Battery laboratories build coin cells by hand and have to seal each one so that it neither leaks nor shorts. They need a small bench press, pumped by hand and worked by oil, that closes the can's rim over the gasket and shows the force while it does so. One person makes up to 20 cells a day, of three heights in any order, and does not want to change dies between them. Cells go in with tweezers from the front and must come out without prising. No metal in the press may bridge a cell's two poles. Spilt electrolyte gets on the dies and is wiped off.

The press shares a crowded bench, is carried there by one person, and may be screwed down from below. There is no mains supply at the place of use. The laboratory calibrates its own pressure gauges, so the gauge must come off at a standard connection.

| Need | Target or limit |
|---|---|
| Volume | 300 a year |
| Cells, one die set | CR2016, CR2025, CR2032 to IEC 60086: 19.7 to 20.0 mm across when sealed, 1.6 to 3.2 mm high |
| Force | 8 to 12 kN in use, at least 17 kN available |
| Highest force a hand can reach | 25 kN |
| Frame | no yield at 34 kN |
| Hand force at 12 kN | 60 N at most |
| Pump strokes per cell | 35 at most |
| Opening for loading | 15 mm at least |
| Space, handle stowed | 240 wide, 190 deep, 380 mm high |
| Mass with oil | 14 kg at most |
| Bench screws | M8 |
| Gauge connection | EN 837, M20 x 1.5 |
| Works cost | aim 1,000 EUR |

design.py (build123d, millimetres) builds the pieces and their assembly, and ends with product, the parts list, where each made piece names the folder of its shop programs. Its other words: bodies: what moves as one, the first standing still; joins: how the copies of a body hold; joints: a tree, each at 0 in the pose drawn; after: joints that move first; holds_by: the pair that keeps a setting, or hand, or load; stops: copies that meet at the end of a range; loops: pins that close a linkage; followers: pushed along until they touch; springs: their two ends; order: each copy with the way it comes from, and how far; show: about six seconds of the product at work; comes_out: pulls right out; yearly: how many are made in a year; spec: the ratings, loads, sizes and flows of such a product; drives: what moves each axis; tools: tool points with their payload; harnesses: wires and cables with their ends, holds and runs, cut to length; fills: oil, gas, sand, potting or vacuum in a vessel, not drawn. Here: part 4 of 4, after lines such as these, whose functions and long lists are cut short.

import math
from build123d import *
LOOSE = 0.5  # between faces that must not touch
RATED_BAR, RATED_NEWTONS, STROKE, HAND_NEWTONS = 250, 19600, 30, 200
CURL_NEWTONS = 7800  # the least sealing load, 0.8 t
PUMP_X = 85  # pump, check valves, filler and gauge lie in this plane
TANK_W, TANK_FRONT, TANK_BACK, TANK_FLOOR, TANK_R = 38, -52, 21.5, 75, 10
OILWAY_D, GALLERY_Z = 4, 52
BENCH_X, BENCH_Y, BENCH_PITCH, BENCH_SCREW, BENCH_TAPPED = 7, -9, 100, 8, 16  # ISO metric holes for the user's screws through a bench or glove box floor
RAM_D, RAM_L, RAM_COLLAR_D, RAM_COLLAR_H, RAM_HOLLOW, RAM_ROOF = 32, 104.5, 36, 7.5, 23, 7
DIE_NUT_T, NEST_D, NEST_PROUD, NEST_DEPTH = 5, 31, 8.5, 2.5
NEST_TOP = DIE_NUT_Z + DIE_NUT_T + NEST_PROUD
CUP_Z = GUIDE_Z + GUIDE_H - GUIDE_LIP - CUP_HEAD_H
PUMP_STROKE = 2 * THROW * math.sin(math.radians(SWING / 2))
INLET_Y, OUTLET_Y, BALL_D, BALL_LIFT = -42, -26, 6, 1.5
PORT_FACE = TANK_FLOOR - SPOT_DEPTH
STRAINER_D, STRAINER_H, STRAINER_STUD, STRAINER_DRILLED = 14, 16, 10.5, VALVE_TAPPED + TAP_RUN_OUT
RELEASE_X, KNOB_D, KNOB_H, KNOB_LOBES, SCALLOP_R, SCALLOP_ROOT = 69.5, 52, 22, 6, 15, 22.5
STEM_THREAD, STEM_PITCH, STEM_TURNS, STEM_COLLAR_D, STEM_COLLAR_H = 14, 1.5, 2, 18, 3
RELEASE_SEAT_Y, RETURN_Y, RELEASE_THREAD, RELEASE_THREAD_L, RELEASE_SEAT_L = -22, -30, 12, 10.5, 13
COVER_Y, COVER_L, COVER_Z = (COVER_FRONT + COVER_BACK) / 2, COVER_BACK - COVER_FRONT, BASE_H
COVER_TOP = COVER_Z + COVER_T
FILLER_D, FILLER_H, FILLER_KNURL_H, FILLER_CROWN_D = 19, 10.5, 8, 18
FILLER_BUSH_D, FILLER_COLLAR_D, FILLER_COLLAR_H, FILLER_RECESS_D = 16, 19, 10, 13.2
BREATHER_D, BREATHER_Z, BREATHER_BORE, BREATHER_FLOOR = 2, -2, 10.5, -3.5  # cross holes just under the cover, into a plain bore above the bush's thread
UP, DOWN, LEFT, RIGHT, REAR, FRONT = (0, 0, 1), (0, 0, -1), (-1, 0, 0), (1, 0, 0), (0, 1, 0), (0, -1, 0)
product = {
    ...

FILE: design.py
    "spec": {
        "size": [210, 165, None],  # 290 high to the beam; the lever stands higher
        "grams": 12000,
        "mates": [["Union nut-1", "M20x1.5"], ["Base-1", f"M{BENCH_SCREW}"], ["Nest-1", "CR2032 cell"], ["Sealing cup-1", "CR2032 cell"]],
        "work": [
            {"drive": "lever", "by": "arm", "out": "plunger", "travel": PUMP_STROKE, "newtons": 1960},
            {"drive": "ram", "by": "fluid", "out": "ram", "travel": STROKE, "newtons": RATED_NEWTONS, "rated": 20100},
        ],
        "loads": [
            {"on": "Sealing cup-1", "newtons": RATED_NEWTONS, "way": UP, "at": [0, 0, CUP_Z]},
            {"on": "Core-1", "newtons": RATED_NEWTONS - CURL_NEWTONS, "way": UP, "at": [0, 0, CUP_Z]},  # once it has bottomed
            {"on": "Anvil-1", "newtons": RATED_NEWTONS, "way": DOWN, "at": [0, 0, NEST_TOP - NEST_DEPTH]},
            {"in": "Cylinder-1", "bar": RATED_BAR},
            {"in": "Pump sleeve-1", "bar": RATED_BAR},
            {"joint": "lever", "newtons": HAND_NEWTONS},  # against its stops; 1.2 t takes about 40, and 2 t about 65
        ],
        "flows": [
            {"of": "oil", "bar": RATED_BAR, "in": [PUMP_X, INLET_Y, PORT_FACE - STRAINER_DRILLED - 2], "out": [RAM_D / 2 + 1.5, 0, GALLERY_Z],
             "open": {"inlet ball": BALL_LIFT, "outlet ball": BALL_LIFT}, "shut": {"inlet ball": 0, "outlet ball": 0}, "bore": 1},
            {"of": "oil", "bar": RATED_BAR, "in": [RAM_D / 2 + 1.5, 0, GALLERY_Z], "out": [RELEASE_X, RETURN_Y, TANK_FLOOR - 4],
             "open": {"release": 360, "release ball": STEM_PITCH}, "shut": {"release": 0, "release ball": 0}, "bore": 1},
            {"of": "air", "bar": 0.1, "in": [PUMP_X + FILLER_COLLAR_D / 2 + 3, INLET_Y, COVER_Z + BREATHER_Z], "out": [PUMP_X + FILLER_D / 2 + 2, INLET_Y, COVER_TOP + LOOSE],
             "open": {"filler": 360}, "shut": {"filler": 0}, "bore": 0.5},  # the tank's breather
        ],
    },
}
